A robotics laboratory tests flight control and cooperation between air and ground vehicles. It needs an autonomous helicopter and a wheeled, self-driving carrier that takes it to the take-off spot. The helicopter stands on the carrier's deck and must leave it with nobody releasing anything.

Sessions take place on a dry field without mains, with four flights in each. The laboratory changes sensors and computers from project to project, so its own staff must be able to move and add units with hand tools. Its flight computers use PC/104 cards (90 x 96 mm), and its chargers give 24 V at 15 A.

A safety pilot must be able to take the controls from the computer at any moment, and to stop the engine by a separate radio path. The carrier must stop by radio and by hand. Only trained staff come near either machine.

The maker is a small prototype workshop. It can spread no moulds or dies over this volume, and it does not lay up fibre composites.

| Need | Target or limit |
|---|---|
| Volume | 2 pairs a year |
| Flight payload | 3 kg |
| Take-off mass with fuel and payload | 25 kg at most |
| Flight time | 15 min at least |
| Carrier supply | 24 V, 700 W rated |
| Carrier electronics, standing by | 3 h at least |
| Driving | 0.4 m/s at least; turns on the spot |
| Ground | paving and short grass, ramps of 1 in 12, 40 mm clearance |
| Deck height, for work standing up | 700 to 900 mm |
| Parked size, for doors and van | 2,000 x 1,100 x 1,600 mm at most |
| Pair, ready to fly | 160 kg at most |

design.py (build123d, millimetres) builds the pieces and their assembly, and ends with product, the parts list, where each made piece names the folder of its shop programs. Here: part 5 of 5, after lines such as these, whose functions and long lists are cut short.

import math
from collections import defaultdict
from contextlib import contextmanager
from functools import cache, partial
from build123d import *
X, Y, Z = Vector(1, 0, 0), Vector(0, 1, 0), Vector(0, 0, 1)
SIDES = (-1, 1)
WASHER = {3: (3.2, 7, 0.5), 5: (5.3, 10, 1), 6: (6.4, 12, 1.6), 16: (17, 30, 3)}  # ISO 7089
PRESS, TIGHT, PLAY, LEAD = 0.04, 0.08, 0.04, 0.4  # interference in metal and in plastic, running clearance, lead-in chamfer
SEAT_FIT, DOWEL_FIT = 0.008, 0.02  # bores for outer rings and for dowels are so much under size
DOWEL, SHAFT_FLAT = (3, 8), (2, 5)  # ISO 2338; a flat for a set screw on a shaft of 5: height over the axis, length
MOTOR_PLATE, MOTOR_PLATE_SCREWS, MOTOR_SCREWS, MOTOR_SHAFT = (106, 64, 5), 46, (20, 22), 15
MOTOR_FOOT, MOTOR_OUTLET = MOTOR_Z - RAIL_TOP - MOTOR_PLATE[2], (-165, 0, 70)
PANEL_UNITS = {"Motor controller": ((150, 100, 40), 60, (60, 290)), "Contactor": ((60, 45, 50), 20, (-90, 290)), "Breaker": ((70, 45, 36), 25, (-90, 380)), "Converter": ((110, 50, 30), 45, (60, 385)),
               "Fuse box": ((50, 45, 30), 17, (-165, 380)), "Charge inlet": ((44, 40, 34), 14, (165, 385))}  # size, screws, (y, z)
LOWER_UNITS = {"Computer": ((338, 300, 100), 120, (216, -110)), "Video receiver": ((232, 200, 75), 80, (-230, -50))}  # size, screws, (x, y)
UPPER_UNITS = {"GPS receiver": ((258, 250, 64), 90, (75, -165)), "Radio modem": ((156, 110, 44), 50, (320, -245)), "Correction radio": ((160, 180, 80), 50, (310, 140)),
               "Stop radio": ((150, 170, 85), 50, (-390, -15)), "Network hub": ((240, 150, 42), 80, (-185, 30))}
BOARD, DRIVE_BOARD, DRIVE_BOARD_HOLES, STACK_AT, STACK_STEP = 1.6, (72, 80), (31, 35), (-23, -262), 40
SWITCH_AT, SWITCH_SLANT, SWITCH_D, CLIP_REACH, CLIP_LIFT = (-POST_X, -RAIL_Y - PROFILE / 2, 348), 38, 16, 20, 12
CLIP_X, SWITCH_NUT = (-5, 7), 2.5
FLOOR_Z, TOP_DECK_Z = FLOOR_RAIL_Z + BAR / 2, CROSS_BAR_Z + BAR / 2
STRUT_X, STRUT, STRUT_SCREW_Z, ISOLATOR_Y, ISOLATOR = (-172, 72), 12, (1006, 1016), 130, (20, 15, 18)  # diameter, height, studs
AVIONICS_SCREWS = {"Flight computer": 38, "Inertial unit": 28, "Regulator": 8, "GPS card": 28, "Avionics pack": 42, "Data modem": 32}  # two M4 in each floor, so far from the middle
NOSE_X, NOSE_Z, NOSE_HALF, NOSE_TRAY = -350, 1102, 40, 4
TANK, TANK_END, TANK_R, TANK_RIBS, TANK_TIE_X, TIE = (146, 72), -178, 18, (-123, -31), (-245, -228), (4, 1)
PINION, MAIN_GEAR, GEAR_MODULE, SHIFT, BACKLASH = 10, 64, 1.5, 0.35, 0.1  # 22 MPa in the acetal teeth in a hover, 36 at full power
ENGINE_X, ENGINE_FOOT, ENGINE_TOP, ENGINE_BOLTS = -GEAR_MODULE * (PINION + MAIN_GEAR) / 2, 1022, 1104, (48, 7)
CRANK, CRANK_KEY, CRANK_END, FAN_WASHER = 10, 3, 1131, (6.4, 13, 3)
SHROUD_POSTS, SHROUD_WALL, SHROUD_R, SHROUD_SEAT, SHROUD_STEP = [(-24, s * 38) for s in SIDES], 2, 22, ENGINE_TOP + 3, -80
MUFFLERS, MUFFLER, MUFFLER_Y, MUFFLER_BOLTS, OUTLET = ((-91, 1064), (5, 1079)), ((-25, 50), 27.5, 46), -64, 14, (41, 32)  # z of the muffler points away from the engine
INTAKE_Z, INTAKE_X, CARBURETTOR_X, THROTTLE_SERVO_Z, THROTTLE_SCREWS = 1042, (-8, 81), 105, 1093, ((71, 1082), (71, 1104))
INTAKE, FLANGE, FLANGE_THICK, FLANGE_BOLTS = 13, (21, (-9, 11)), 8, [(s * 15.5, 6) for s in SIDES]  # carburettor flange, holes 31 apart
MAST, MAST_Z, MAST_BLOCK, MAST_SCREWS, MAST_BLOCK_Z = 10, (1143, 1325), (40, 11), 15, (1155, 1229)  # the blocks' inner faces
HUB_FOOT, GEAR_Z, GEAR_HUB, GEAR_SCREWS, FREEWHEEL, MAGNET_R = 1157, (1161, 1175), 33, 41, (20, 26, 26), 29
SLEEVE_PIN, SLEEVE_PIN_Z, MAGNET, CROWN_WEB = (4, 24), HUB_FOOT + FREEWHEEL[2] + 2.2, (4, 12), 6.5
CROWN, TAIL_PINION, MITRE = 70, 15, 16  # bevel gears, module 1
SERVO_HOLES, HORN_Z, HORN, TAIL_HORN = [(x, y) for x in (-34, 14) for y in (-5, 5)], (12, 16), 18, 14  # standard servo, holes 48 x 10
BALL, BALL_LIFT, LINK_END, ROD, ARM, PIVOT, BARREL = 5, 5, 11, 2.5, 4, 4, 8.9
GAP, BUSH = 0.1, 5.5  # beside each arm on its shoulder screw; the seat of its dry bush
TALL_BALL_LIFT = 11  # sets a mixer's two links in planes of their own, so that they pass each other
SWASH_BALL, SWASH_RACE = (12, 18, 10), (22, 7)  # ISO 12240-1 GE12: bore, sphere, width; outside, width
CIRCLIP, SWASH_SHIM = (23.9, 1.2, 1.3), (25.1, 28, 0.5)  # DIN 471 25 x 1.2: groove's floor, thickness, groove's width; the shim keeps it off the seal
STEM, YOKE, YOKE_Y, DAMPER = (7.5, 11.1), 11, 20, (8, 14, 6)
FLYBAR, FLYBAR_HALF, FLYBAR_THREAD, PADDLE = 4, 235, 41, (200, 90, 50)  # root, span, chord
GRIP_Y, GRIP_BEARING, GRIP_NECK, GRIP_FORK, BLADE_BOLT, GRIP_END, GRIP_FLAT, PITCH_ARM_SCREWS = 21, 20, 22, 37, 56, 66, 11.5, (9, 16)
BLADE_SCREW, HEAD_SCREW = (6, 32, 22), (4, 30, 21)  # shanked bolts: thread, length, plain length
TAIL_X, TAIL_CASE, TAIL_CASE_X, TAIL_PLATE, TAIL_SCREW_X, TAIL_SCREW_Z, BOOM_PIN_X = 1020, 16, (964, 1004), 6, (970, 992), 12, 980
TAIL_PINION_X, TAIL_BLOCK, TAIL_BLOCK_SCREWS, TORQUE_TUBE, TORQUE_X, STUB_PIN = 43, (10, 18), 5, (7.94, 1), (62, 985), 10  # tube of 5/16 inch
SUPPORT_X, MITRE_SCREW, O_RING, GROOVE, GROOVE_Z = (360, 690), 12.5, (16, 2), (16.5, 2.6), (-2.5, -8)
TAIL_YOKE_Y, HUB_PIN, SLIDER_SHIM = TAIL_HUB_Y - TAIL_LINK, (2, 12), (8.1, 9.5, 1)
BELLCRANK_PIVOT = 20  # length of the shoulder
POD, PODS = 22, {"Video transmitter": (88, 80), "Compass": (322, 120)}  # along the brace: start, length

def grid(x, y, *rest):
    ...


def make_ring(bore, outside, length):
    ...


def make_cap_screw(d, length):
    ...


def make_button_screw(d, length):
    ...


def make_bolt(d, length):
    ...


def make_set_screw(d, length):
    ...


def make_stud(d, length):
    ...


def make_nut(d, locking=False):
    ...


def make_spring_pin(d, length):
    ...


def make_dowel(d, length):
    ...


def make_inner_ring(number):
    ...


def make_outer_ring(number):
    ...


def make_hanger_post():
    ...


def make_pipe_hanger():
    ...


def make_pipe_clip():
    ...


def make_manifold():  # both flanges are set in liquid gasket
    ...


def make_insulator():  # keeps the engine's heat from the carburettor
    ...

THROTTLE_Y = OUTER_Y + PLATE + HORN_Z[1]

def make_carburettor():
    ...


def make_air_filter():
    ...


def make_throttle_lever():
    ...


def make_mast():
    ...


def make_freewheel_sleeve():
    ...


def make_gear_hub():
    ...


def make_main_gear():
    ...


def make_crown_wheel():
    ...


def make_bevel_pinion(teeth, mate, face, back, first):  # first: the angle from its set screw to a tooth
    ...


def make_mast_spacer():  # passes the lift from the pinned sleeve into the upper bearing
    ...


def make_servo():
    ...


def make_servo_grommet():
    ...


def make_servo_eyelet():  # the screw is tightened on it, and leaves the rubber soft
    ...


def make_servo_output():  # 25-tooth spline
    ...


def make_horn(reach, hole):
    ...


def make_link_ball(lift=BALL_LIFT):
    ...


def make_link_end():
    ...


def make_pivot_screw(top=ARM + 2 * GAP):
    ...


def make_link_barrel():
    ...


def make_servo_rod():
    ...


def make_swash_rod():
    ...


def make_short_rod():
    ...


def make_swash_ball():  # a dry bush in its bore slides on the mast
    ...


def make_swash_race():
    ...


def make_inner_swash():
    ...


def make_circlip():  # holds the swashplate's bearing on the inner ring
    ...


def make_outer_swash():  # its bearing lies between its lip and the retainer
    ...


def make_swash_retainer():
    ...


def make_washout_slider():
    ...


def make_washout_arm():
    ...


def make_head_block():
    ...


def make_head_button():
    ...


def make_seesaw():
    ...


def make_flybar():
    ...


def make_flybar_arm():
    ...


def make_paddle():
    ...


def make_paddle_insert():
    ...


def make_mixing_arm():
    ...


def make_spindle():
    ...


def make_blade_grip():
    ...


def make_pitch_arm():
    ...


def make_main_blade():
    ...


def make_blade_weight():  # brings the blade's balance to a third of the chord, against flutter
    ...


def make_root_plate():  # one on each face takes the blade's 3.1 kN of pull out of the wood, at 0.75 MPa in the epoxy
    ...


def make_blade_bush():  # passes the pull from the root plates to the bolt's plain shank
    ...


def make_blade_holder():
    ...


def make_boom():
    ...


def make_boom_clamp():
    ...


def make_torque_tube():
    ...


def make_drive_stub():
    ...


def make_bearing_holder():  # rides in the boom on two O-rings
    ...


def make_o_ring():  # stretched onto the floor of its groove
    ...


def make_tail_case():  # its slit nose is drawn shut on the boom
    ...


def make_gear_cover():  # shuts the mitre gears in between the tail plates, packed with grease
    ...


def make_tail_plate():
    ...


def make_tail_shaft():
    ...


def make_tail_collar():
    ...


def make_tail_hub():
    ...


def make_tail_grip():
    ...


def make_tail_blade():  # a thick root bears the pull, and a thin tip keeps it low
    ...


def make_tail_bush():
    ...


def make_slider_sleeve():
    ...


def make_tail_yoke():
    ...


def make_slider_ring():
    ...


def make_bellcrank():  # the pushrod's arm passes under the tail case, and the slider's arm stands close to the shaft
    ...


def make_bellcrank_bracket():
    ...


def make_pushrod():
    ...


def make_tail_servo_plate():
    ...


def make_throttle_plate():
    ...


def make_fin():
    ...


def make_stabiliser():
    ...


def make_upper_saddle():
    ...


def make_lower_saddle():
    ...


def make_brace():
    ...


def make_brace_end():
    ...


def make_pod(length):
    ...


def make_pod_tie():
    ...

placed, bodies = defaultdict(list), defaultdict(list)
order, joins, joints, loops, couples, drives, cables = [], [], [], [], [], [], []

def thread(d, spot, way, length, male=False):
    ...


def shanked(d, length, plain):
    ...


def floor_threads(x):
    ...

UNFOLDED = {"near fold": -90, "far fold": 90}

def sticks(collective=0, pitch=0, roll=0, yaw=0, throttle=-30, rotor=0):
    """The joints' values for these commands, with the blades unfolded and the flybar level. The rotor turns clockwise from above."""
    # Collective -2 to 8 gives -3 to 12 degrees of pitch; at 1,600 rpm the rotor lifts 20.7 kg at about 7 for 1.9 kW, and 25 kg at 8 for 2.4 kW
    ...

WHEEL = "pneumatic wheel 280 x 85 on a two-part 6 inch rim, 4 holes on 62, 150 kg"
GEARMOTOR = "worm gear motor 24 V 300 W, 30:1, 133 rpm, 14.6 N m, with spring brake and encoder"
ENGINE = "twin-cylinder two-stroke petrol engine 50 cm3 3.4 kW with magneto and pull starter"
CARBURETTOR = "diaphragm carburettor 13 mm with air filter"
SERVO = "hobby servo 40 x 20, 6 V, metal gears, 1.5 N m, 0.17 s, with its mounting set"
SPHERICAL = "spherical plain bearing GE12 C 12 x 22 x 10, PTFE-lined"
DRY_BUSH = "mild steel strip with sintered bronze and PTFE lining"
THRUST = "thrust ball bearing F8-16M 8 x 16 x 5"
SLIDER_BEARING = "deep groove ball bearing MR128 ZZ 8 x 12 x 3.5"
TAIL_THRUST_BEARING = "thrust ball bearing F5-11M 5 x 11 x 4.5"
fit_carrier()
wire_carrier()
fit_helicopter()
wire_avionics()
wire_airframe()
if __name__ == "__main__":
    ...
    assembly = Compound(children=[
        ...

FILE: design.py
        *[at * make_hanger_post() for at in placed["Hanger post"]],  # Hanger post
        *[at * make_pipe_hanger() for at in placed["Pipe hanger"]],  # Pipe hanger
        *[at * make_pipe_clip() for at in placed["Pipe clip"]],  # Pipe clip
        *[at * make_manifold() for at in placed["Manifold"]],  # Manifold
        *[at * make_insulator() for at in placed["Insulator"]],  # Insulator
        *[at * make_carburettor() for at in placed["Carburettor"]],  # Carburettor
        *[at * make_air_filter() for at in placed["Air filter"]],  # Air filter
        *[at * make_throttle_lever() for at in placed["Throttle lever"]],  # Throttle lever
        *[at * make_mast() for at in placed["Mast"]],  # Mast
        *[at * make_freewheel_sleeve() for at in placed["Freewheel sleeve"]],  # Freewheel sleeve
        *[at * make_ring(*FREEWHEEL) for at in placed["Freewheel"]],  # Freewheel
        *[at * make_ring(0, *SLEEVE_PIN) for at in placed["Sleeve pin"]],  # Sleeve pin
        *[at * make_ring(0, 2, 24) for at in placed["Guide pin"]],  # Guide pin
        *[at * make_dowel(*DOWEL) for at in placed["Dowel"]],  # Dowel
        *[at * make_spring_pin(2, 8) for at in placed["Stub pin"]],  # Stub pin
        *[at * make_spring_pin(*HUB_PIN) for at in placed["Hub pin"]],  # Hub pin
        *[at * make_ring(0, *MAGNET) for at in placed["Magnet"]],  # Magnet
        *[at * make_gear_hub() for at in placed["Gear hub"]],  # Gear hub
        *[at * make_main_gear() for at in placed["Main gear"]],  # Main gear
        *[at * make_crown_wheel() for at in placed["Crown wheel"]],  # Crown wheel
        *[at * make_bevel_pinion(TAIL_PINION, CROWN, 6, TAIL_PINION_X, 180 / MAIN_GEAR * CROWN / TAIL_PINION) for at in placed["Tail pinion"]],  # Tail pinion
        *[at * make_bevel_pinion(MITRE, MITRE, 3.5, TAIL_CASE, 90 / MITRE) for at in placed["Mitre gear"]],  # Mitre gear
        *[at * make_mast_spacer() for at in placed["Mast spacer"]],  # Mast spacer
        *[at * make_servo() for at in placed["Servo"]],  # Servo
        *[at * make_servo_output() for at in placed["Servo output"]],  # Servo output
        *[at * make_servo_grommet() for at in placed["Servo grommet"]],  # Servo grommet
        *[at * make_servo_eyelet() for at in placed["Servo eyelet"]],  # Servo eyelet
        *[at * make_horn(HORN, 2) for at in placed["Servo horn"]],  # Servo horn
        *[at * make_horn(HORN, BUSH) for at in placed["Elevator horn"]],  # Elevator horn
        *[at * make_horn(TAIL_HORN, 2) for at in placed["Tail horn"]],  # Tail horn
        *[at * make_link_ball() for at in placed["Link ball"]],  # Link ball
        *[at * make_link_ball(TALL_BALL_LIFT) for at in placed["Tall link ball"]],  # Tall link ball
        *[at * make_link_end() for at in placed["Link end"]],  # Link end
        *[at * make_pivot_screw() for at in placed["Pivot screw"]],  # Pivot screw
        *[at * make_pivot_screw(BELLCRANK_PIVOT) for at in placed["Bellcrank screw"]],  # Bellcrank screw
        *[at * make_ring(PIVOT, BUSH + DOWEL_FIT, ARM) for at in placed["Pivot bush"]],  # Pivot bush
        *[at * make_link_barrel() for at in placed["Link barrel"]],  # Link barrel
        *[at * make_servo_rod() for at in placed["Servo rod"]],  # Servo rod
        *[at * make_swash_rod() for at in placed["Swash rod"]],  # Swash rod
        *[at * make_short_rod() for at in placed["Short rod"]],  # Short rod
        *[at * make_swash_ball() for at in placed["Swash ball"]],  # Swash ball
        *[at * make_swash_race() for at in placed["Swash race"]],  # Swash race
        *[at * make_ring(MAST + PLAY, SWASH_BALL[0] + DOWEL_FIT, SWASH_BALL[2]) for at in placed["Swash bush"]],  # Swash bush
        *[at * make_inner_swash() for at in placed["Inner swash"]],  # Inner swash
        *[at * make_outer_swash() for at in placed["Outer swash"]],  # Outer swash
        *[at * make_swash_retainer() for at in placed["Swash retainer"]],  # Swash retainer
        *[at * make_ring(*SWASH_SHIM) for at in placed["Swash shim"]],  # Swash shim
        *[at * make_circlip() for at in placed["Circlip"]],  # Circlip
        *[at * make_washout_slider() for at in placed["Washout slider"]],  # Washout slider
        *[at * make_washout_arm() for at in placed["Washout arm"]],  # Washout arm
        *[at * make_head_block() for at in placed["Head block"]],  # Head block
        *[at * make_head_button() for at in placed["Head button"]],  # Head button
        *[at * make_seesaw() for at in placed["Seesaw"]],  # Seesaw
        *[at * make_flybar() for at in placed["Flybar"]],  # Flybar
        *[at * make_ring(FLYBAR + 0.1, 5.6, 0.5) for at in placed["Flybar shim"]],  # Flybar shim
        *[at * make_flybar_arm() for at in placed["Flybar arm"]],  # Flybar arm
        *[at * make_paddle() for at in placed["Paddle"]],  # Paddle
        *[at * make_paddle_insert() for at in placed["Paddle insert"]],  # Paddle insert
        *[at * make_mixing_arm() for at in placed["Mixing arm"]],  # Mixing arm
        *[at * make_ring(*DAMPER) for at in placed["Damper"]],  # Damper
        *[at * make_ring(8.1, 10.5, GRIP_Y - YOKE_Y) for at in placed["Grip shim"]],  # Grip shim
        *[at * make_ring(12, 15.8, 0.5) for at in placed["Thrust shim"]],  # Thrust shim
        *[at * make_ring(8.2, 15.95, 3.45) for at in placed["Thrust cage"]],  # Thrust cage
        *[at * make_ring(8, 15.8, 1.5) for at in placed["Thrust race"]],  # Thrust race
        *[at * make_spindle() for at in placed["Spindle"]],  # Spindle
        *[at * make_blade_grip() for at in placed["Blade grip"]],  # Blade grip
        *[at * make_pitch_arm() for at in placed["Pitch arm"]],  # Pitch arm
        *[at * make_main_blade() for at in placed["Main blade"]],  # Main blade
        *[at * make_root_plate() for at in placed["Root plate"]],  # Root plate
        *[at * make_blade_weight() for at in placed["Blade weight"]],  # Blade weight
        *[at * make_blade_bush() for at in placed["Blade bush"]],  # Blade bush
        *[at * make_blade_holder() for at in placed["Blade holder"]],  # Blade holder
        *[at * make_boom() for at in placed["Boom"]],  # Boom
        *[at * make_boom_clamp() for at in placed["Boom clamp"]],  # Boom clamp
        *[at * make_torque_tube() for at in placed["Torque tube"]],  # Torque tube
        *[at * make_drive_stub() for at in placed["Drive stub"]],  # Drive stub
        *[at * make_bearing_holder() for at in placed["Bearing holder"]],  # Bearing holder
        *[at * make_o_ring() for at in placed["O-ring"]],  # O-ring
        *[at * make_tail_case() for at in placed["Tail case"]],  # Tail case
        *[at * make_gear_cover() for at in placed["Gear cover"]],  # Gear cover
        *[at * make_tail_plate() for at in placed["Tail plate"]],  # Tail plate
        *[at * make_tail_shaft() for at in placed["Tail shaft"]],  # Tail shaft
        *[at * make_tail_collar() for at in placed["Tail collar"]],  # Tail collar
        *[at * make_ring(8, 10.8, 0.5) for at in placed["Tail thrust shim"]],  # Tail thrust shim
        *[at * make_ring(5.2, 10.95, 2.95) for at in placed["Tail thrust cage"]],  # Tail thrust cage
        *[at * make_ring(5, 10.8, 1.5) for at in placed["Tail thrust race"]],  # Tail thrust race
        *[at * make_tail_hub() for at in placed["Tail hub"]],  # Tail hub
        *[at * make_tail_grip() for at in placed["Tail grip"]],  # Tail grip
        *[at * make_tail_blade() for at in placed["Tail blade"]],  # Tail blade
        *[at * make_tail_bush() for at in placed["Tail bush"]],  # Tail bush
        *[at * make_slider_sleeve() for at in placed["Slider sleeve"]],  # Slider sleeve
        *[at * make_tail_yoke() for at in placed["Tail yoke"]],  # Tail yoke
        *[at * make_slider_ring() for at in placed["Slider ring"]],  # Slider ring
        *[at * make_ring(*SLIDER_SHIM) for at in placed["Slider shim"]],  # Slider shim
        *[at * make_bellcrank() for at in placed["Bellcrank"]],  # Bellcrank
        *[at * make_bellcrank_bracket() for at in placed["Bellcrank bracket"]],  # Bellcrank bracket
        *[at * make_pushrod() for at in placed["Pushrod"]],  # Pushrod
        *[at * make_tail_servo_plate() for at in placed["Tail servo plate"]],  # Tail servo plate
        *[at * make_throttle_plate() for at in placed["Throttle plate"]],  # Throttle plate
        *[at * make_fin() for at in placed["Fin"]],  # Fin
        *[at * make_stabiliser() for at in placed["Stabiliser"]],  # Stabiliser
        *[at * make_upper_saddle() for at in placed["Upper saddle"]],  # Upper saddle
        *[at * make_lower_saddle() for at in placed["Lower saddle"]],  # Lower saddle
        *[at * make_brace() for at in placed["Brace"]],  # Brace
        *[at * make_brace_end() for at in placed["Brace end"]],  # Brace end
        *[at * make_pod(PODS["Video transmitter"][1]) for at in placed["Video transmitter"]],  # Video transmitter
        *[at * make_pod(PODS["Compass"][1]) for at in placed["Compass"]],  # Compass
        *[at * make_pod_tie() for at in placed["Pod tie"]],  # Pod tie
        *[at * make_bolt(8, 16) for at in placed["Bolt M8x16"]],  # Bolt M8x16
        *[at * make_cap_screw(*BLADE_SCREW[:2]) for at in placed["Blade bolt M6x32"]],  # Blade bolt M6x32
        *[at * make_cap_screw(*HEAD_SCREW[:2]) for at in placed["Head bolt M4x30"]],  # Head bolt M4x30
        *[at * make_button_screw(4, 16) for at in placed["Brass screw M4x16"]],  # Brass screw M4x16
        *[at * make_button_screw(3, 6) for at in placed["Button screw M3x6"]],  # Button screw M3x6
        *[at * make_button_screw(3, 8) for at in placed["Button screw M3x8"]],  # Button screw M3x8
        *[at * make_button_screw(3, 10) for at in placed["Button screw M3x10"]],  # Button screw M3x10
        *[at * make_button_screw(4, 10) for at in placed["Button screw M4x10"]],  # Button screw M4x10
        *[at * make_button_screw(4, 12) for at in placed["Button screw M4x12"]],  # Button screw M4x12
        *[at * make_button_screw(4, 20) for at in placed["Button screw M4x20"]],  # Button screw M4x20
        *[at * make_button_screw(6, 12) for at in placed["Button screw M6x12"]],  # Button screw M6x12
        *[at * make_button_screw(6, 16) for at in placed["Button screw M6x16"]],  # Button screw M6x16
        *[at * make_button_screw(6, 20) for at in placed["Button screw M6x20"]],  # Button screw M6x20
        *[at * make_button_screw(6, 25) for at in placed["Button screw M6x25"]],  # Button screw M6x25
        *[at * make_cap_screw(2.5, 8) for at in placed["Cap screw M2.5x8"]],  # Cap screw M2.5x8
        *[at * make_cap_screw(3, 8) for at in placed["Cap screw M3x8"]],  # Cap screw M3x8
        *[at * make_cap_screw(3, 10) for at in placed["Cap screw M3x10"]],  # Cap screw M3x10
        *[at * make_cap_screw(3, 12) for at in placed["Cap screw M3x12"]],  # Cap screw M3x12
        *[at * make_cap_screw(3, 14) for at in placed["Cap screw M3x14"]],  # Cap screw M3x14
        *[at * make_cap_screw(3, 16) for at in placed["Cap screw M3x16"]],  # Cap screw M3x16
        *[at * make_cap_screw(3, 20) for at in placed["Cap screw M3x20"]],  # Cap screw M3x20
        *[at * make_cap_screw(3, 25) for at in placed["Cap screw M3x25"]],  # Cap screw M3x25
        *[at * make_cap_screw(3, 30) for at in placed["Cap screw M3x30"]],  # Cap screw M3x30
        *[at * make_cap_screw(3, 55) for at in placed["Cap screw M3x55"]],  # Cap screw M3x55
        *[at * make_cap_screw(3, 65) for at in placed["Cap screw M3x65"]],  # Cap screw M3x65
        *[at * make_cap_screw(4, 16) for at in placed["Cap screw M4x16"]],  # Cap screw M4x16
        *[at * make_cap_screw(4, 20) for at in placed["Cap screw M4x20"]],  # Cap screw M4x20
        *[at * make_cap_screw(5, 12) for at in placed["Cap screw M5x12"]],  # Cap screw M5x12
        *[at * make_cap_screw(5, 20) for at in placed["Cap screw M5x20"]],  # Cap screw M5x20
        *[at * make_cap_screw(5, 50) for at in placed["Cap screw M5x50"]],  # Cap screw M5x50
        *[at * make_cap_screw(6, 16) for at in placed["Cap screw M6x16"]],  # Cap screw M6x16
        *[at * make_cap_screw(6, 20) for at in placed["Cap screw M6x20"]],  # Cap screw M6x20
        *[at * make_cap_screw(8, 40) for at in placed["Cap screw M8x40"]],  # Cap screw M8x40
        *[at * make_cap_screw(8, 45) for at in placed["Cap screw M8x45"]],  # Cap screw M8x45
        *[at * make_inner_ring(625) for at in placed["Inner ring 625"]],  # Inner ring 625
        *[at * make_inner_ring(684) for at in placed["Inner ring 684"]],  # Inner ring 684
        *[at * make_inner_ring(685) for at in placed["Inner ring 685"]],  # Inner ring 685
        *[at * make_inner_ring(688) for at in placed["Inner ring 688"]],  # Inner ring 688
        *[at * make_inner_ring(6004) for at in placed["Inner ring 6004"]],  # Inner ring 6004
        *[at * make_inner_ring(6805) for at in placed["Inner ring 6805"]],  # Inner ring 6805
        *[at * make_inner_ring(6900) for at in placed["Inner ring 6900"]],  # Inner ring 6900
        *[at * make_inner_ring("MR128") for at in placed["Inner ring MR128"]],  # Inner ring MR128
        *[at * make_nut(3, locking=True) for at in placed["Lock nut M3"]],  # Lock nut M3
        *[at * make_nut(4, locking=True) for at in placed["Lock nut M4"]],  # Lock nut M4
        *[at * make_nut(6, locking=True) for at in placed["Lock nut M6"]],  # Lock nut M6
        *[at * make_nut(16, locking=True) for at in placed["Lock nut M16"]],  # Lock nut M16
        *[at * make_nut(4) for at in placed["Nut M4"]],  # Nut M4
        *[at * make_nut(6) for at in placed["Nut M6"]],  # Nut M6
        *[at * make_outer_ring(625) for at in placed["Outer ring 625"]],  # Outer ring 625
        *[at * make_outer_ring(684) for at in placed["Outer ring 684"]],  # Outer ring 684
        *[at * make_outer_ring(685) for at in placed["Outer ring 685"]],  # Outer ring 685
        *[at * make_outer_ring(688) for at in placed["Outer ring 688"]],  # Outer ring 688
        *[at * make_outer_ring(6004) for at in placed["Outer ring 6004"]],  # Outer ring 6004
        *[at * make_outer_ring(6805) for at in placed["Outer ring 6805"]],  # Outer ring 6805
        *[at * make_outer_ring(6900) for at in placed["Outer ring 6900"]],  # Outer ring 6900
        *[at * make_outer_ring("MR128") for at in placed["Outer ring MR128"]],  # Outer ring MR128
        *[at * make_set_screw(3, 3) for at in placed["Set screw M3x3"]],  # Set screw M3x3
        *[at * make_set_screw(3, 4) for at in placed["Set screw M3x4"]],  # Set screw M3x4
        *[at * make_set_screw(4, 6) for at in placed["Set screw M4x6"]],  # Set screw M4x6
        *[at * make_set_screw(6, 6) for at in placed["Set screw M6x6"]],  # Set screw M6x6
        *[at * make_stud(2.5, 12) for at in placed["Stud M2.5x12"]],  # Stud M2.5x12
        *[at * make_stud(2.5, 14) for at in placed["Stud M2.5x14"]],  # Stud M2.5x14
        *[at * make_stud(2.5, 20) for at in placed["Stud M2.5x20"]],  # Stud M2.5x20
        *[at * make_stud(2.5, 40) for at in placed["Stud M2.5x40"]],  # Stud M2.5x40
        *[at * make_stud(2.5, 45) for at in placed["Stud M2.5x45"]],  # Stud M2.5x45
        *[at * make_ring(*WASHER[3]) for at in placed["Washer M3"]],  # Washer M3
        *[at * make_ring(*WASHER[5]) for at in placed["Washer M5"]],  # Washer M5
        *[at * make_ring(*WASHER[6]) for at in placed["Washer M6"]],  # Washer M6
        *[at * make_ring(*WASHER[16]) for at in placed["Washer M16"]],  # Washer M16
    ])

    product = {
        "name": "Autonomous helicopter on a six-wheeled carrier",
        "yearly": 2,
        "pieces": {
            "Short standoff": {"bought": "hexagon standoff M3 x 6, male-female", "material": "brass", "finish": "brass", "grams": 1.3, "threads": [thread(3, (0, 0, 0), -Z, 6, True), thread(3, (0, 0, 6), -Z, 5.5)]},
            "Tall standoff": {"bought": "hexagon standoff M3 x 40, male-female", "material": "brass", "finish": "nickel", "grams": 8, "threads": [thread(3, (0, 0, 0), -Z, 6, True), thread(3, (0, 0, STACK_STEP), -Z, 5.5)]},
            "Left post": {"folder": "left_post", "material": "aluminium 6063-T6", "finish": "aluminium"},
            "Right post": {"folder": "right_post", "material": "aluminium 6063-T6", "finish": "aluminium"},
            "Long rail": {"folder": "long_rail", "material": "aluminium 6063-T6", "finish": "aluminium"},
            "Upper cross rail": {"folder": "upper_cross_rail", "material": "aluminium 6063-T6", "finish": "aluminium"},
            "Lower cross rail": {"folder": "lower_cross_rail", "material": "aluminium 6063-T6", "finish": "aluminium"},
            "Leg": {"folder": "leg", "material": "aluminium 6063-T6", "finish": "aluminium"},
            "Chassis rail": {"folder": "chassis_rail", "material": "aluminium 6063-T6", "finish": "aluminium"},
            "Chassis tie": {"folder": "chassis_tie", "material": "aluminium 6063-T6", "finish": "aluminium"},
            "Hammer nut": {"bought": "hammer nut for profile 30, slot 8, M6, steel", "material": "mild steel", "finish": "zinc steel", "grams": 3.2, "threads": [thread(6, (0, 0, 1.6), -Z, 5.8)]},
            "Small gusset": {"bought": "die-cast corner bracket 36 x 36 x 28 for slot 8", "material": "aluminium", "finish": "aluminium", "grams": 28},
            "Large gusset": {"bought": "die-cast corner bracket 64 x 64 x 28 for slot 8", "material": "aluminium", "finish": "aluminium", "grams": 65},
            "Lower shelf": {"folder": "lower_shelf", "material": "plywood", "finish": "plywood"},
            "Upper shelf": {"folder": "upper_shelf", "material": "plywood", "finish": "plywood"},
            "Grommet": {"bought": "rubber cable grommet for a 40 hole", "material": "rubber", "finish": "black rubber", "grams": 5},
            "Deck": {"folder": "deck", "material": "plywood", "finish": "dark grey paint"},
            "Deck screw": {"bought": "ISO10642 M8x30"},
            "Deck mat": {"folder": "deck_mat", "material": "rubber", "finish": "#46524e rubber"},
            "Axle housing": {"folder": "axle_housing", "material": "aluminium 6061-T6", "finish": "aluminium"},
            "Axle": {"folder": "axle", "material": "steel C45", "finish": "zinc steel"},
            "Key": {"bought": "parallel key DIN 6885 A 6 x 6 x 90", "material": "steel", "finish": "steel", "grams": 25},
            "Bearing spacer": {"folder": "bearing_spacer", "material": "free-cutting steel 11SMnPb30", "finish": "steel"},
            "Axle ring": {"folder": "axle_ring", "material": "aluminium 6061-T6", "finish": "aluminium"},
            "Front spacer": {"folder": "front_spacer", "material": "aluminium 6061-T6", "finish": "aluminium"},
            "Wheel hub": {"folder": "wheel_hub", "material": "aluminium 6061-T6", "finish": "aluminium"},
            "Rim": {"bought": WHEEL, "material": "steel", "finish": "white paint", "grams": 800},
            "Valve": {"bought": WHEEL, "material": "rubber", "finish": "black rubber", "grams": 10},
            "Tyre": {"bought": WHEEL, "material": "rubber", "finish": "black rubber", "grams": 1000},
            "Axle sprocket": {"bought": "sprocket 06B-1, 30 teeth, bore 20, keyway 6", "material": "steel C45", "finish": "blackened steel", "grams": 385},
            "Wheel sprocket": {"bought": "sprocket 06B-1, 57 teeth, bore 20, keyway 6", "material": "steel C45", "finish": "blackened steel", "grams": 1130},
            "Motor sprocket": {"bought": "sprocket 06B-1, 13 teeth, bore 15, keyway 5, hub 28", "material": "steel C45", "finish": "blackened steel", "grams": 100, "threads": [thread(6, (MOTOR_SHAFT / 2, 0, 17), X, 6.5)]},
            "Motor chain": {"bought": "roller chain 06B-1, simplex, 80 pitches with connecting link", "material": "steel", "finish": "blackened steel", "grams": 310},
            "Axle chain": {"bought": "roller chain 06B-1, simplex, 110 pitches with connecting link", "material": "steel", "finish": "blackened steel", "grams": 430},
            "Gearmotor": {"bought": GEARMOTOR, "material": "aluminium", "finish": "#66726f paint", "grams": 2700, "threads": [thread(6, spot, Z, 13) for spot in grid(*MOTOR_SCREWS, -MOTOR_FOOT)]},
            "Gearmotor output": {"bought": GEARMOTOR, "material": "steel", "finish": "steel", "grams": 300},
            "Motor plate": {"folder": "motor_plate", "material": "aluminium 6061-T6", "finish": "aluminium"},
            "Battery tray": {"folder": "battery_tray", "material": "plywood", "finish": "plywood"},
            "Battery": {"bought": "sealed lead-acid battery 12 V 42 Ah", "material": "ABS", "finish": "#77737a plastic", "grams": 13000},
            "Pole cover": {"bought": "rubber battery terminal cover for a 16 pole", "material": "rubber", "finish": "black rubber", "grams": 4},
            "Battery fuse": {"bought": "battery terminal clamp with 100 A fuse and cover", "material": "PA6", "finish": "black plastic", "grams": 70},
            "Battery strap": {"folder": "battery_strap", "material": "steel DC01", "finish": "black paint"},
            "Strap pad": {"folder": "strap_pad", "material": "foam", "finish": "black rubber"},
            "Power panel": {"folder": "power_panel", "material": "aluminium 5052-H32", "finish": "black paint"},
            "Motor controller": {"bought": "two-channel motor controller 24 V 2 x 40 A with M6 power studs and encoder inputs", "material": "aluminium", "finish": "black paint", "grams": 600, "threads": floor_threads(PANEL_UNITS["Motor controller"][1])},
            "Contactor": {"bought": "contactor 24 V 100 A", "material": "PA6", "finish": "black plastic", "grams": 300, "threads": floor_threads(PANEL_UNITS["Contactor"][1])},

            "Breaker": {"bought": "circuit breaker and isolator 24 V 80 A", "material": "PA6", "finish": "black plastic", "grams": 150, "threads": floor_threads(PANEL_UNITS["Breaker"][1])},
            "Fuse box": {"bought": "two-way blade fuse box 32 V with a 15 A and a 20 A fuse", "material": "PA6", "finish": "black plastic", "grams": 60, "threads": floor_threads(PANEL_UNITS["Fuse box"][1])},
            "Charge inlet": {"bought": "charging socket XLR 3-pole 24 V 15 A in a surface box", "material": "PA6", "finish": "black plastic", "grams": 50, "threads": floor_threads(PANEL_UNITS["Charge inlet"][1])},
            "Converter": {"bought": "fused DC converter 24 V to 12 V 10 A", "material": "aluminium", "finish": "black paint", "grams": 300, "threads": floor_threads(PANEL_UNITS["Converter"][1])},
            "Computer": {"bought": "industrial computer 12 V 60 W with relay output card", "material": "steel", "finish": "#d8d3c0 paint", "grams": 5000, "threads": floor_threads(LOWER_UNITS["Computer"][1])},
            "Video receiver": {"bought": "video receiver 12 V 8 W with stub aerial", "material": "aluminium", "finish": "#c9c3c2 paint", "grams": 1200, "threads": floor_threads(LOWER_UNITS["Video receiver"][1])},
            "GPS receiver": {"bought": "differential GPS receiver 12 V 9 W", "material": "aluminium", "finish": "#e09a1e paint", "grams": 2700, "threads": floor_threads(UPPER_UNITS["GPS receiver"][1])},
            "Radio modem": {"bought": "radio modem 900 MHz 12 V 6 W with stub aerial", "material": "aluminium", "finish": "black paint", "grams": 600, "threads": floor_threads(UPPER_UNITS["Radio modem"][1])},
            "Correction radio": {"bought": "GPS correction radio 12 V 4 W with stub aerial", "material": "aluminium", "finish": "black paint", "grams": 1000, "threads": floor_threads(UPPER_UNITS["Correction radio"][1])},
            "Stop radio": {"bought": "radio stop receiver with stub aerial and relay 12 V 3 W", "material": "ABS", "finish": "black plastic", "grams": 800, "threads": floor_threads(UPPER_UNITS["Stop radio"][1])},
            "Network hub": {"bought": "serial and network hub 12 V 5 W", "material": "ABS", "finish": "#e2c9b8 plastic", "grams": 600, "threads": floor_threads(UPPER_UNITS["Network hub"][1])},
            "Drive board": {"folder": "drive_board", "material": "FR4", "finish": "green"},
            "Stack pillar": {"bought": "hexagon standoff M3 x 40, female", "material": "brass", "finish": "nickel", "grams": 7, "threads": [thread(3, (0, 0, 0), Z, STACK_STEP)]},
            "Stop switch": {"bought": "latching stop button in a barrel M16 x 1, 24 V 3 A, break contact", "material": "PA6", "finish": "#d2452a plastic", "grams": 35, "threads": [{**thread(SWITCH_D, (0, 0, 0), -Z, 11, True), "pitch": 1}]},
            "Switch nut": {"bought": "thin panel nut M16x1, hexagon 19, 2.5 thick, brass", "material": "brass", "finish": "nickel", "grams": 2.4, "threads": [{**thread(SWITCH_D, (0, 0, 0), Z, SWITCH_NUT), "pitch": 1}]},
            "Switch clip": {"folder": "switch_clip", "material": "aluminium 6061-T6", "finish": "aluminium"},
            "Skid side": {"folder": "skid_side", "material": "aluminium 6061-T6", "finish": "black paint"},
            "Rotor label": {"bought": "engraved self-adhesive label 80 x 55 x 0.8: rotor runs on, keep away until it stands still", "material": "ABS", "finish": "#e6bc3c plastic", "grams": 3.7},
            "Cage plate": {"folder": "cage_plate", "material": "aluminium 6061-T6", "finish": "black paint"},
            "Floor rail": {"folder": "floor_rail", "material": "aluminium 6061-T6", "finish": "aluminium"},
            "Cross bar": {"folder": "cross_bar", "material": "aluminium 6061-T6", "finish": "black paint"},
            "Cage bar": {"folder": "cage_bar", "material": "aluminium 6061-T6", "finish": "black paint"},
            "Skid floor": {"folder": "skid_floor", "material": "aluminium 5052-H32", "finish": "aluminium"},
            "Top deck": {"folder": "top_deck", "material": "aluminium 5052-H32", "finish": "dark grey paint"},
            "Sensor board": {"folder": "sensor_board", "material": "FR4", "finish": "green"},
            "Camera mount": {"folder": "camera_mount", "material": "PA12", "finish": "black plastic"},
            "Camera": {"bought": "video camera 12 V 2 W with lens", "material": "aluminium", "finish": "black paint", "grams": 130, "threads": [thread(3, (0, s * 16, 0), Y * -s, 7) for s in SIDES]},
            "Flight computer": {"bought": "PC/104 flight computer stack with timer and serial cards, 5 V 12 W", "material": "FR4", "finish": "#dcd8d8 plastic", "grams": 520, "threads": floor_threads(AVIONICS_SCREWS["Flight computer"])},
            "Inertial unit": {"bought": "inertial unit 12 V 3 W", "material": "aluminium", "finish": "aluminium", "grams": 480, "threads": floor_threads(AVIONICS_SCREWS["Inertial unit"])},
            "Ranger": {"bought": "ultrasonic ranger 5 V 0.5 W", "material": "aluminium", "finish": "aluminium", "grams": 50},
            "Regulator": {"bought": "fused DC converter 16.8 V to 5 V 4 A and 12 V 2 A", "material": "aluminium", "finish": "#c8623c paint", "grams": 80, "threads": floor_threads(AVIONICS_SCREWS["Regulator"])},
            "Charge socket": {"bought": "ground supply socket 30 V 10 A", "material": "PA6", "finish": "#3c64b4 plastic", "grams": 12},
            "GPS card": {"bought": "cased differential GPS receiver 5 V 3 W", "material": "aluminium", "finish": "#e4e4ea plastic", "grams": 180, "threads": floor_threads(AVIONICS_SCREWS["GPS card"])},
            "Avionics pack": {"bought": "cased NiMH battery pack 16.8 V 4 Ah with switch and 5 A fuse", "material": "steel", "finish": "#9a9498 plastic", "grams": 1150, "threads": floor_threads(AVIONICS_SCREWS["Avionics pack"])},
            "Data modem": {"bought": "airborne radio modem 900 MHz 12 V 6 W", "material": "aluminium", "finish": "black paint", "grams": 440, "threads": floor_threads(AVIONICS_SCREWS["Data modem"])},
            "Modem tie": {"bought": "cable tie 4 x 450", "material": "PA6", "finish": "white plastic", "grams": 2.4},
            "GPS aerial": {"bought": "GPS patch aerial", "material": "ABS", "finish": "white plastic", "grams": 40},
            "Gyro": {"bought": "yaw-rate gyro 6 V 0.5 W", "material": "ABS", "finish": "black plastic", "grams": 55},
            "Receiver": {"bought": "radio control receiver 8 channels 6 V 0.2 W", "material": "ABS", "finish": "black plastic", "grams": 40},
            "Servo pack": {"bought": "NiMH battery pack 6 V 3 Ah with switch and 10 A fuse", "material": "steel", "finish": "blue plastic", "grams": 290},
            "Stop receiver": {"bought": "engine stop receiver with relay 6 V 0.3 W", "material": "aluminium", "finish": "aluminium", "grams": 25},
            "Stop pack": {"bought": "NiMH battery pack 6 V 1 Ah with switch and 2 A fuse", "material": "steel", "finish": "#e6bc3c plastic", "grams": 110},
            "Hall sensor": {"bought": "Hall speed sensor for 6 V (rated 4.5 to 24), open collector", "material": "PA6", "finish": "black plastic", "grams": 3},
            "Whip aerial": {"bought": "whip aerial 900 MHz on its base", "material": "brass", "finish": "#cfc49a plastic", "grams": 35},
            "Nose aerial": {"bought": "base-loaded whip aerial 72 MHz", "material": "steel", "finish": "black plastic", "grams": 14},
            "Isolator": {"bought": "rubber buffer mount 20 x 15 M6, two studs 18 mm", "material": "rubber", "finish": "black rubber", "grams": 18, "threads": [thread(6, (0, 0, 0), -Z, ISOLATOR[2], True), thread(6, (0, 0, ISOLATOR[1]), Z, ISOLATOR[2], True)]},
            "Strut": {"folder": "strut", "material": "aluminium 6061-T6", "finish": "black paint"},
            "Skid tube": {"folder": "skid_tube", "material": "aluminium 6061-T6", "finish": "black paint"},
            "Upper frame": {"folder": "upper_frame", "material": "aluminium 6061-T6", "finish": "black paint"},
            "Lower frame": {"folder": "lower_frame", "material": "aluminium 6061-T6", "finish": "black paint"},
            "Frame block": {"folder": "frame_block", "material": "aluminium 6061-T6", "finish": "aluminium"},
            "Tray block": {"folder": "tray_block", "material": "aluminium 6061-T6", "finish": "aluminium"},
            "Gyro block": {"folder": "gyro_block", "material": "aluminium 6061-T6", "finish": "aluminium"},
            "Engine bearer": {"folder": "engine_bearer", "material": "aluminium 6061-T6", "finish": "aluminium"},
            "Mast block": {"folder": "mast_block", "material": "aluminium 6061-T6", "finish": "aluminium"},
            "Pinion block": {"folder": "pinion_block", "material": "aluminium 6061-T6", "finish": "aluminium"},
            "Tail drive block": {"folder": "tail_drive_block", "material": "aluminium 6061-T6", "finish": "aluminium"},
            "Nose tray": {"folder": "nose_tray", "material": "aluminium 6061-T6", "finish": "black paint"},
            "Radio box": {"folder": "radio_box", "material": "PA12", "finish": "black plastic"},
            "Fuel tank": {"bought": "fuel tank 0.7 l with stopper, clunk filter and vent", "material": "HDPE", "finish": "#e6c48c plastic", "grams": 110},
            "Tank tie": {"bought": "cable tie 4 x 370", "material": "PA6", "finish": "black plastic", "grams": 2},
            "Module case": {"folder": "module_case", "material": "aluminium 6061-T6", "finish": "#c9a868 paint"},
            "Module lid": {"folder": "module_lid", "material": "aluminium 5052-H32", "finish": "aluminium"},
            "Switch board": {"folder": "switch_board", "material": "FR4", "finish": "green"},
            "Engine": {"bought": ENGINE, "material": "aluminium", "finish": "#8c8a8c paint", "grams": 1900, "threads": [*[thread(5, spot, Z, 10) for spot in grid(*ENGINE_BOLTS, ENGINE_FOOT)], *[thread(4, (x - ENGINE_X, y, ENGINE_TOP), -Z, 9) for x, y in SHROUD_POSTS], *[thread(5, (x - ENGINE_X, MUFFLER_Y, z + s * MUFFLER_BOLTS), Y, 12) for x, z in MUFFLERS for s in SIDES], *[thread(4, (INTAKE_X[0] - ENGINE_X, y, INTAKE_Z + z), -X, 10) for y, z in FLANGE_BOLTS]]},
            "Crankshaft": {"bought": ENGINE, "material": "steel", "finish": "steel", "grams": 650, "threads": [thread(6, (0, 0, CRANK_END), -Z, 12)]},
            "Fan washer": {"bought": "hardened washer 6.4 x 13 x 3", "material": "steel", "finish": "steel", "grams": 2.4},
            "Fan": {"folder": "fan", "material": "aluminium 6061-T6", "finish": "aluminium"},
            "Shroud": {"folder": "shroud", "material": "PA12", "finish": "#ddd2b0 plastic"},
            "Baffle": {"folder": "baffle", "material": "aluminium 5052-H32", "finish": "aluminium"},
            "Clutch": {"folder": "clutch", "material": "alloy steel 42CrMo4", "finish": "blackened steel"},
            "Clutch liner": {"bought": "clutch friction lining strip 14 x 0.8", "material": "phenolic laminate", "finish": "#6a5238 plastic", "grams": 2},
            "Bell pin": {"bought": "slotted spring pin ISO 8752 2.5 x 20", "material": "spring steel", "finish": "blackened steel", "grams": 0.5},
            "Clutch bell": {"folder": "clutch_bell", "material": "aluminium 7075-T6", "finish": "aluminium"},
            "Pinion": {"folder": "pinion", "material": "alloy steel 42CrMo4", "finish": "blackened steel"},
            "Muffler": {"bought": "can muffler for a 25 cm3 cylinder, outlet 12", "material": "stainless steel 304", "finish": "#4a4a50 paint", "grams": 150},
            "Front pipe": {"folder": "front_pipe", "material": "stainless steel 304", "finish": "chrome"},
            "Rear pipe": {"folder": "rear_pipe", "material": "stainless steel 304", "finish": "chrome"},
            "Hanger post": {"folder": "hanger_post", "material": "aluminium 6061-T6", "finish": "aluminium"},
            "Pipe hanger": {"folder": "pipe_hanger", "material": "aluminium 5052-H32", "finish": "#c4d4da paint"},
            "Pipe clip": {"bought": "double pipe clip 2 x 12 of stainless strip 0.4, hole 3.4", "material": "stainless steel", "finish": "steel", "grams": 3.5, "flexible": True},
            "Manifold": {"folder": "manifold", "material": "aluminium 6061-T6", "finish": "aluminium"},
            "Insulator": {"folder": "insulator", "material": "phenolic laminate", "finish": "#4a3424 plastic"},
            "Carburettor": {"bought": CARBURETTOR, "material": "aluminium", "finish": "#4c4446 paint", "grams": 110},
            "Air filter": {"bought": CARBURETTOR, "material": "PA6", "finish": "#7a2c30 plastic", "grams": 25},
            "Throttle lever": {"bought": CARBURETTOR, "material": "brass", "finish": "steel", "grams": 12, "threads": [thread(2, (HORN, 0, THROTTLE_Y), -Z, ARM)]},
            "Mast": {"folder": "mast", "material": "alloy steel 42CrMo4", "finish": "steel"},
            "Freewheel sleeve": {"folder": "freewheel_sleeve", "material": "case-hardening steel 16MnCr5", "finish": "steel"},
            "Freewheel": {"bought": "roller freewheel with bearings HFL2026 20 x 26 x 26, 28.5 N m", "material": "steel", "finish": "steel", "grams": 34},
            "Sleeve pin": {"bought": "hardened dowel pin 4 m6 x 24, steel, ISO 8734", "material": "hardened steel", "finish": "steel", "grams": 2.4},
            "Guide pin": {"bought": "ISO2338 2x24"},
            "Dowel": {"bought": "ISO2338 3x8"},
            "Stub pin": {"bought": "slotted spring pin ISO 8752 2 x 8", "material": "spring steel", "finish": "blackened steel", "grams": 0.1},
            "Hub pin": {"bought": "slotted spring pin ISO 8752 2 x 12", "material": "spring steel", "finish": "blackened steel", "grams": 0.2},
            "Magnet": {"bought": "MAGNET 4x12"},
            "Gear hub": {"folder": "gear_hub", "material": "aluminium 7075-T6", "finish": "aluminium"},
            "Main gear": {"folder": "main_gear", "material": "acetal (POM)", "finish": "black plastic"},
            "Crown wheel": {"bought": "bevel gear module 1, 70 teeth, bore 33, 4 holes on 41", "material": "POM", "finish": "black plastic", "grams": 30},
            "Tail pinion": {"bought": "bevel gear module 1, 15 teeth, bore 5", "material": "steel", "finish": "steel", "grams": 12, "threads": [thread(3, (2.5, 0, TAIL_PINION_X - 3.5), X, 3.5)]},
            "Mitre gear": {"bought": "mitre gear module 1, 16 teeth, bore 5", "material": "steel", "finish": "steel", "grams": 9, "threads": [thread(3, (2.5, 0, MITRE_SCREW), X, 3.5)]},
            "Mast spacer": {"folder": "mast_spacer", "material": "steel C45", "finish": "blackened steel"},
            "Servo": {"bought": SERVO, "material": "PA6", "finish": "black plastic", "grams": 53},
            "Servo output": {"bought": SERVO, "material": "brass", "finish": "brass", "grams": 2, "threads": [thread(3, (0, 0, HORN_Z[1] - 1), -Z, 7)]},
            "Servo grommet": {"bought": SERVO, "material": "rubber", "finish": "black rubber", "grams": 0.1},
            "Servo eyelet": {"bought": SERVO, "material": "brass", "finish": "brass", "grams": 0.2},
            "Servo horn": {"bought": "aluminium servo horn 25 teeth, M2 at 18", "material": "aluminium", "finish": "aluminium", "grams": 2, "threads": [thread(2, (HORN, 0, HORN_Z[1]), -Z, ARM)]},
            "Elevator horn": {"bought": "aluminium servo horn 25 teeth, bore 5.5 at 18", "material": "aluminium", "finish": "aluminium", "grams": 2},
            "Tail horn": {"bought": "aluminium servo horn 25 teeth, M2 at 14", "material": "aluminium", "finish": "aluminium", "grams": 2, "threads": [thread(2, (TAIL_HORN, 0, HORN_Z[1]), -Z, ARM)]},
            "Link ball": {"bought": "link ball 5 on an M2 stud", "material": "steel", "finish": "steel", "grams": 0.8, "threads": [thread(2, (0, 0, 0), -Z, 3.5, True)]},
            "Tall link ball": {"bought": "link ball 5 on an M2 stud, standoff 11", "material": "steel", "finish": "steel", "grams": 1.2, "threads": [thread(2, (0, 0, 0), -Z, 3.5, True)]},
            "Link end": {"bought": "snap-on ball link end for a 5 ball, M2.5", "material": "PA6", "finish": "black plastic", "grams": 0.3, "flexible": True, "threads": [thread(ROD, (LINK_END, 0, 0), -X, 7)]},
            "Pivot screw": {"bought": "shoulder screw 4 x 4.2, M3, low head", "material": "steel", "finish": "steel", "grams": 1, "threads": [thread(3, (0, 0, 0), -Z, 3.5, True)]},
            "Bellcrank screw": {"bought": "shoulder screw 4 x 20, M3, low head", "material": "steel", "finish": "steel", "grams": 2.5, "threads": [thread(3, (0, 0, 0), -Z, 3.5, True)]},
            "Pivot bush": {"bought": "wrapped composite bush 4 x 5.5 x 4", "material": DRY_BUSH, "finish": "steel", "grams": 0.34},
            "Link barrel": {"folder": "link_barrel", "material": "brass C360", "finish": "brass"},
            "Servo rod": {"folder": "servo_rod", "material": "stainless steel 304", "finish": "steel"},
            "Swash rod": {"folder": "swash_rod", "material": "stainless steel 304", "finish": "steel"},
            "Short rod": {"folder": "short_rod", "material": "stainless steel 304", "finish": "steel"},
            "Swash ball": {"bought": SPHERICAL, "material": "steel", "finish": "steel", "grams": 9},
            "Swash race": {"bought": SPHERICAL, "material": "steel", "finish": "steel", "grams": 8},
            "Swash bush": {"bought": "wrapped composite bush 10 x 12 x 10", "material": DRY_BUSH, "finish": "steel", "grams": 2.6},
            "Inner swash": {"folder": "inner_swash", "material": "aluminium 7075-T6", "finish": "aluminium"},
            "Outer swash": {"folder": "outer_swash", "material": "aluminium 6061-T6", "finish": "dark grey paint"},
            "Swash retainer": {"folder": "swash_retainer", "material": "aluminium 6061-T6", "finish": "aluminium"},
            "Swash shim": {"bought": "shim ring 25 x 28 x 0.5", "material": "steel", "finish": "steel", "grams": 0.5},
            "Circlip": {"bought": "shaft circlip DIN 471 25 x 1.2, groove 23.9 x 1.3", "material": "spring steel", "finish": "blackened steel", "grams": 1.9, "flexible": True},
            "Washout slider": {"folder": "washout_slider", "material": "brass C360", "finish": "brass"},
            "Washout arm": {"folder": "washout_arm", "material": "aluminium 6061-T6", "finish": "dark grey paint"},
            "Head block": {"folder": "head_block", "material": "aluminium 7075-T6", "finish": "dark grey paint"},
            "Head button": {"folder": "head_button", "material": "aluminium 6061-T6", "finish": "dark grey paint"},
            "Seesaw": {"folder": "seesaw", "material": "aluminium 6061-T6", "finish": "dark grey paint"},
            "Flybar": {"folder": "flybar", "material": "stainless steel 304", "finish": "steel", "threads": [thread(FLYBAR, (0, 0, 0), Z, FLYBAR_THREAD, True), thread(FLYBAR, (0, 0, 2 * FLYBAR_HALF), -Z, FLYBAR_THREAD, True)]},
            "Flybar shim": {"bought": "shim ring 4 x 5.6 x 0.5", "material": "steel", "finish": "steel", "grams": 0.05},
            "Flybar arm": {"folder": "flybar_arm", "material": "aluminium 6061-T6", "finish": "aluminium"},
            "Paddle": {"folder": "paddle", "material": "PA12", "finish": "#aab8b0 plastic"},
            "Paddle insert": {"bought": "INSERT M4x8"},
            "Mixing arm": {"folder": "mixing_arm", "material": "aluminium 6061-T6", "finish": "aluminium"},
            "Damper": {"bought": "rubber damper bush 8 x 14 x 6, 80 Shore", "material": "rubber NBR", "finish": "black rubber", "grams": 0.8},
            "Grip shim": {"bought": "shim ring 8 x 10.5 x 1", "material": "steel", "finish": "steel", "grams": 0.3},
            "Thrust shim": {"bought": "shim ring 12 x 16 x 0.5", "material": "steel", "finish": "steel", "grams": 0.3},
            "Thrust cage": {"bought": THRUST, "material": "steel", "finish": "steel", "grams": 2.6},
            "Thrust race": {"bought": THRUST, "material": "steel", "finish": "steel", "grams": 1.4},
            "Spindle": {"folder": "spindle", "material": "alloy steel 42CrMo4", "finish": "blackened steel"},
            "Blade grip": {"folder": "blade_grip", "material": "aluminium 7075-T6", "finish": "dark grey paint"},
            "Pitch arm": {"folder": "pitch_arm", "material": "aluminium 6061-T6", "finish": "aluminium"},
            "Main blade": {"folder": "main_blade", "material": "maple", "finish": "#6c7472 paint"},
            "Root plate": {"folder": "root_plate", "material": "aluminium 6061-T6", "finish": "#6c7472 paint"},
            "Blade weight": {"folder": "blade_weight", "material": "brass C360", "finish": "brass"},
            "Blade bush": {"folder": "blade_bush", "material": "brass C360", "finish": "brass"},
            "Blade holder": {"folder": "blade_holder", "material": "foam", "finish": "black rubber"},
            "Boom": {"folder": "boom", "material": "aluminium 6061-T6", "finish": "aluminium"},
            "Boom clamp": {"folder": "boom_clamp", "material": "PA12", "finish": "black plastic"},
            "Torque tube": {"folder": "torque_tube", "material": "aluminium 6061-T6", "finish": "aluminium"},
            "Drive stub": {"folder": "drive_stub", "material": "steel C45", "finish": "blackened steel"},
            "Bearing holder": {"folder": "bearing_holder", "material": "aluminium 6061-T6", "finish": "aluminium"},
            "O-ring": {"bought": "ORING 16x2"},
            "Tail case": {"folder": "tail_case", "material": "aluminium 6061-T6", "finish": "aluminium"},
            "Gear cover": {"folder": "gear_cover", "material": "PA12", "finish": "white plastic"},
            "Tail plate": {"folder": "tail_plate", "material": "aluminium 6061-T6", "finish": "aluminium"},
            "Tail shaft": {"folder": "tail_shaft", "material": "alloy steel 42CrMo4", "finish": "steel"},
            "Tail collar": {"folder": "tail_collar", "material": "brass C360", "finish": "brass"},
            "Tail thrust shim": {"bought": "shim ring 8 x 11 x 0.5", "material": "steel", "finish": "steel", "grams": 0.2},
            "Tail thrust cage": {"bought": TAIL_THRUST_BEARING, "material": "steel", "finish": "steel", "grams": 1.1},
            "Tail thrust race": {"bought": TAIL_THRUST_BEARING, "material": "steel", "finish": "steel", "grams": 0.7},
            "Tail hub": {"folder": "tail_hub", "material": "steel C45", "finish": "blackened steel"},
            "Tail grip": {"folder": "tail_grip", "material": "aluminium 7075-T6", "finish": "aluminium"},
            "Tail blade": {"folder": "tail_blade", "material": "PA12", "finish": "white plastic"},
            "Tail bush": {"folder": "tail_bush", "material": "brass C360", "finish": "brass"},
            "Slider sleeve": {"folder": "slider_sleeve", "material": "brass C360", "finish": "brass"},
            "Tail yoke": {"folder": "tail_yoke", "material": "aluminium 6061-T6", "finish": "aluminium"},
            "Slider ring": {"folder": "slider_ring", "material": "aluminium 6061-T6", "finish": "aluminium"},
            "Slider shim": {"bought": "shim ring 8 x 9.5 x 1", "material": "steel", "finish": "steel", "grams": 0.15},
            "Bellcrank": {"folder": "bellcrank", "material": "aluminium 6061-T6", "finish": "aluminium"},
            "Bellcrank bracket": {"folder": "bellcrank_bracket", "material": "aluminium 6061-T6", "finish": "aluminium"},
            "Pushrod": {"folder": "pushrod", "material": "aluminium 6061-T6", "finish": "black paint"},
            "Tail servo plate": {"folder": "tail_servo_plate", "material": "aluminium 6061-T6", "finish": "black paint"},
            "Throttle plate": {"folder": "throttle_plate", "material": "aluminium 6061-T6", "finish": "black paint"},
            "Fin": {"folder": "fin", "material": "aluminium 6061-T6", "finish": "black paint"},
            "Stabiliser": {"folder": "stabiliser", "material": "aluminium 6061-T6", "finish": "black paint"},
            "Upper saddle": {"folder": "upper_saddle", "material": "aluminium 6061-T6", "finish": "black paint"},
            "Lower saddle": {"folder": "lower_saddle", "material": "aluminium 6061-T6", "finish": "black paint"},
            "Brace": {"folder": "brace", "material": "aluminium 6061-T6", "finish": "black paint"},
            "Brace end": {"folder": "brace_end", "material": "PA12", "finish": "black plastic"},
            "Video transmitter": {"bought": "video transmitter 12 V 3 W", "material": "aluminium", "finish": "black paint", "grams": 60},
            "Compass": {"bought": "three-axis magnetometer 12 V 0.5 W", "material": "aluminium", "finish": "aluminium", "grams": 90},
            "Pod tie": {"bought": "cable tie 4 x 150", "material": "PA6", "finish": "black plastic", "grams": 0.7},
            "Bolt M8x16": {"bought": "ISO4017 M8x16", "finish": "zinc steel"},
            "Blade bolt M6x32": {"bought": "shanked socket cap bolt M6 x 32, plain for 22, class 12.9", "material": "alloy steel", "finish": "blackened steel", "grams": 10, "threads": shanked(*BLADE_SCREW)},
            "Head bolt M4x30": {"bought": "shanked socket cap bolt M4 x 30, plain for 21, class 12.9", "material": "alloy steel", "finish": "blackened steel", "grams": 3.8, "threads": shanked(*HEAD_SCREW)},
            "Brass screw M4x16": {"bought": "ISO7380 M4x16", "finish": "brass"},
            "Button screw M3x6": {"bought": "ISO7380 M3x6"},
            "Button screw M3x8": {"bought": "ISO7380 M3x8"},
            "Button screw M3x10": {"bought": "ISO7380 M3x10"},
            "Button screw M4x10": {"bought": "ISO7380 M4x10", "finish": "zinc steel"},
            "Button screw M4x12": {"bought": "ISO7380 M4x12", "finish": "zinc steel"},
            "Button screw M4x20": {"bought": "ISO7380 M4x20", "finish": "zinc steel"},
            "Button screw M6x12": {"bought": "ISO7380 M6x12", "finish": "zinc steel"},
            "Button screw M6x16": {"bought": "ISO7380 M6x16", "finish": "zinc steel"},
            "Button screw M6x20": {"bought": "ISO7380 M6x20", "finish": "zinc steel"},
            "Button screw M6x25": {"bought": "ISO7380 M6x25", "finish": "zinc steel"},
            "Cap screw M2.5x8": {"bought": "ISO4762 M2.5x8"},
            "Cap screw M3x8": {"bought": "ISO4762 M3x8"},
            "Cap screw M3x10": {"bought": "ISO4762 M3x10"},
            "Cap screw M3x12": {"bought": "ISO4762 M3x12"},
            "Cap screw M3x14": {"bought": "ISO4762 M3x14"},
            "Cap screw M3x16": {"bought": "ISO4762 M3x16"},
            "Cap screw M3x20": {"bought": "ISO4762 M3x20"},
            "Cap screw M3x25": {"bought": "ISO4762 M3x25"},
            "Cap screw M3x30": {"bought": "ISO4762 M3x30"},
            "Cap screw M3x55": {"bought": "ISO4762 M3x55"},
            "Cap screw M3x65": {"bought": "ISO4762 M3x65"},
            "Cap screw M4x16": {"bought": "ISO4762 M4x16"},
            "Cap screw M4x20": {"bought": "ISO4762 M4x20"},
            "Cap screw M5x12": {"bought": "ISO4762 M5x12"},
            "Cap screw M5x20": {"bought": "ISO4762 M5x20"},
            "Cap screw M5x50": {"bought": "ISO4762 M5x50"},
            "Cap screw M6x16": {"bought": "ISO4762 M6x16"},
            "Cap screw M6x20": {"bought": "ISO4762 M6x20"},
            "Cap screw M8x40": {"bought": "ISO4762 M8x40", "finish": "zinc steel"},
            "Cap screw M8x45": {"bought": "ISO4762 M8x45", "finish": "zinc steel"},
            "Inner ring 625": {"bought": "BEARING 625"},
            "Inner ring 684": {"bought": "BEARING 684"},
            "Inner ring 685": {"bought": "BEARING 685"},
            "Inner ring 688": {"bought": "BEARING 688"},
            "Inner ring 6004": {"bought": "BEARING 6004"},
            "Inner ring 6805": {"bought": "BEARING 6805"},
            "Inner ring 6900": {"bought": "BEARING 6900"},
            "Inner ring MR128": {"bought": SLIDER_BEARING, "material": "steel", "finish": "steel", "grams": 0.4},
            "Lock nut M3": {"bought": "ISO10511 M3"},
            "Lock nut M4": {"bought": "ISO10511 M4"},
            "Lock nut M6": {"bought": "ISO7040 M6"},
            "Lock nut M16": {"bought": "ISO7040 M16"},
            "Nut M4": {"bought": "ISO4032 M4"},
            "Nut M6": {"bought": "ISO4032 M6"},
            "Outer ring 625": {"bought": "BEARING 625"},
            "Outer ring 684": {"bought": "BEARING 684"},
            "Outer ring 685": {"bought": "BEARING 685"},
            "Outer ring 688": {"bought": "BEARING 688"},
            "Outer ring 6004": {"bought": "BEARING 6004"},
            "Outer ring 6805": {"bought": "BEARING 6805"},
            "Outer ring 6900": {"bought": "BEARING 6900"},
            "Outer ring MR128": {"bought": SLIDER_BEARING, "material": "steel", "finish": "steel", "grams": 0.7},
            "Set screw M3x3": {"bought": "ISO4026 M3x3"},
            "Set screw M3x4": {"bought": "ISO4026 M3x4"},
            "Set screw M4x6": {"bought": "ISO4026 M4x6"},
            "Set screw M6x6": {"bought": "ISO4026 M6x6"},
            "Stud M2.5x12": {"bought": "ROD M2.5x12"},
            "Stud M2.5x14": {"bought": "ROD M2.5x14"},
            "Stud M2.5x20": {"bought": "ROD M2.5x20"},
            "Stud M2.5x40": {"bought": "ROD M2.5x40"},
            "Stud M2.5x45": {"bought": "ROD M2.5x45"},
            "Washer M3": {"bought": "ISO7089 M3"},
            "Washer M5": {"bought": "ISO7089 M5"},
            "Washer M6": {"bought": "ISO7089 M6"},
            "Washer M16": {"bought": "ISO7089 M16"},
        },
        "bodies": bodies,
        "joins": joins,
        "joints": joints,
        "loops": loops,
        "couples": couples,
        "drives": drives,
        "rolls": {"along": [1, 0, 0], "wheels": [[body, name] for body, names in bodies.items() for name in names if name.startswith("Tyre")]},
        # Carrier, 24 V 80 A: two batteries in series > 100 A fuse on the pole > breaker > contactor > motor controller, on 16 mm2 >
        #   each motor (limited to 30 A, and to 279 W for long) on two 6 mm2 leads; each encoder has a lead to the controller, which the computer commands over a serial line.
        # Carrier, 24 V 15 A: breaker > fuse box > a 15 A fuse to the converter and a 20 A one to the charge inlet, on 2.5 mm2.
        # Carrier, 24 V 3 A: the converter's fused through-output > both drive boards' relays > the stop radio's relay > the stop
        #   switch > the contactor's coil (0.3 A) and, through each board's transistor, its spring brake (0.4 A). Two dry contacts
        #   of the computer's relay card, on the yellow lead, close the boards' own 24 V onto ENABLE and RELEASE.
        # Carrier, 12 V 10 A: converter > computer, which passes it on in its leads to modem, video receiver, hub (> stop radio)
        #   and GPS receiver (> correction radio, patch aerial). Each radio has a stub aerial of its own.
        # Helicopter, 16.8 V 3 A: avionics pack or ground socket > regulator > 5 V 4 A and 12 V 2 A > flight computer (inertial unit,
        #   GPS card, modem, compass) and sensor board (ranger, camera, video transmitter).
        # Helicopter, 6 V 5 A: servo pack > switch board > five servos (1 A each), receiver, Hall sensor, and the gyro, through
        #   which the tail servo's signal runs. The board latches the width of the receiver's mode pulse to choose pilot or computer.
        # Helicopter, 6 V 0.1 A: stop pack > stop receiver, whose relay earths the engine's magneto.
        "cables": cables,
        "order": order,
        "show": [
            {"move": {"roll": -500}, "seconds": 1.8},
            {"move": {**dict.fromkeys(sticks(), 0), **UNFOLDED}, "seconds": 1},
            {"move": sticks(collective=-2, pitch=-6, yaw=25), "seconds": 0.4},
            {"move": sticks(collective=7, roll=6), "seconds": 0.3},
            {"move": sticks(collective=7, pitch=6), "seconds": 0.3},
            {"move": sticks(collective=8, yaw=-34), "seconds": 0.3},
            {"move": sticks(), "seconds": 0.3},
            {"move": sticks(throttle=0, rotor=360), "seconds": 1.2},
            {"move": {**sticks(collective=7, yaw=-15, throttle=30, rotor=1440), "take-off": 350}, "seconds": 2, "steady": True},
        ],
        "tools": [{"on": "Skid floor-1", "at": [27, -10, FLOOR_Z], "payload_kg": 3}],
        "carries": [{"on": ["Deck mat-1"], "newtons": 200}],
        "spec": {"grams": 138000, "volts": 24, "watts": 700,
                 "flows": [{"of": "petrol", "bar": 0, "in": [TANK_END - TANK[0] / 2, 0, NOSE_Z - TANK[1] / 2], "out": [CARBURETTOR_X + 10, 0, INTAKE_Z], "bore": 1}]},
    }
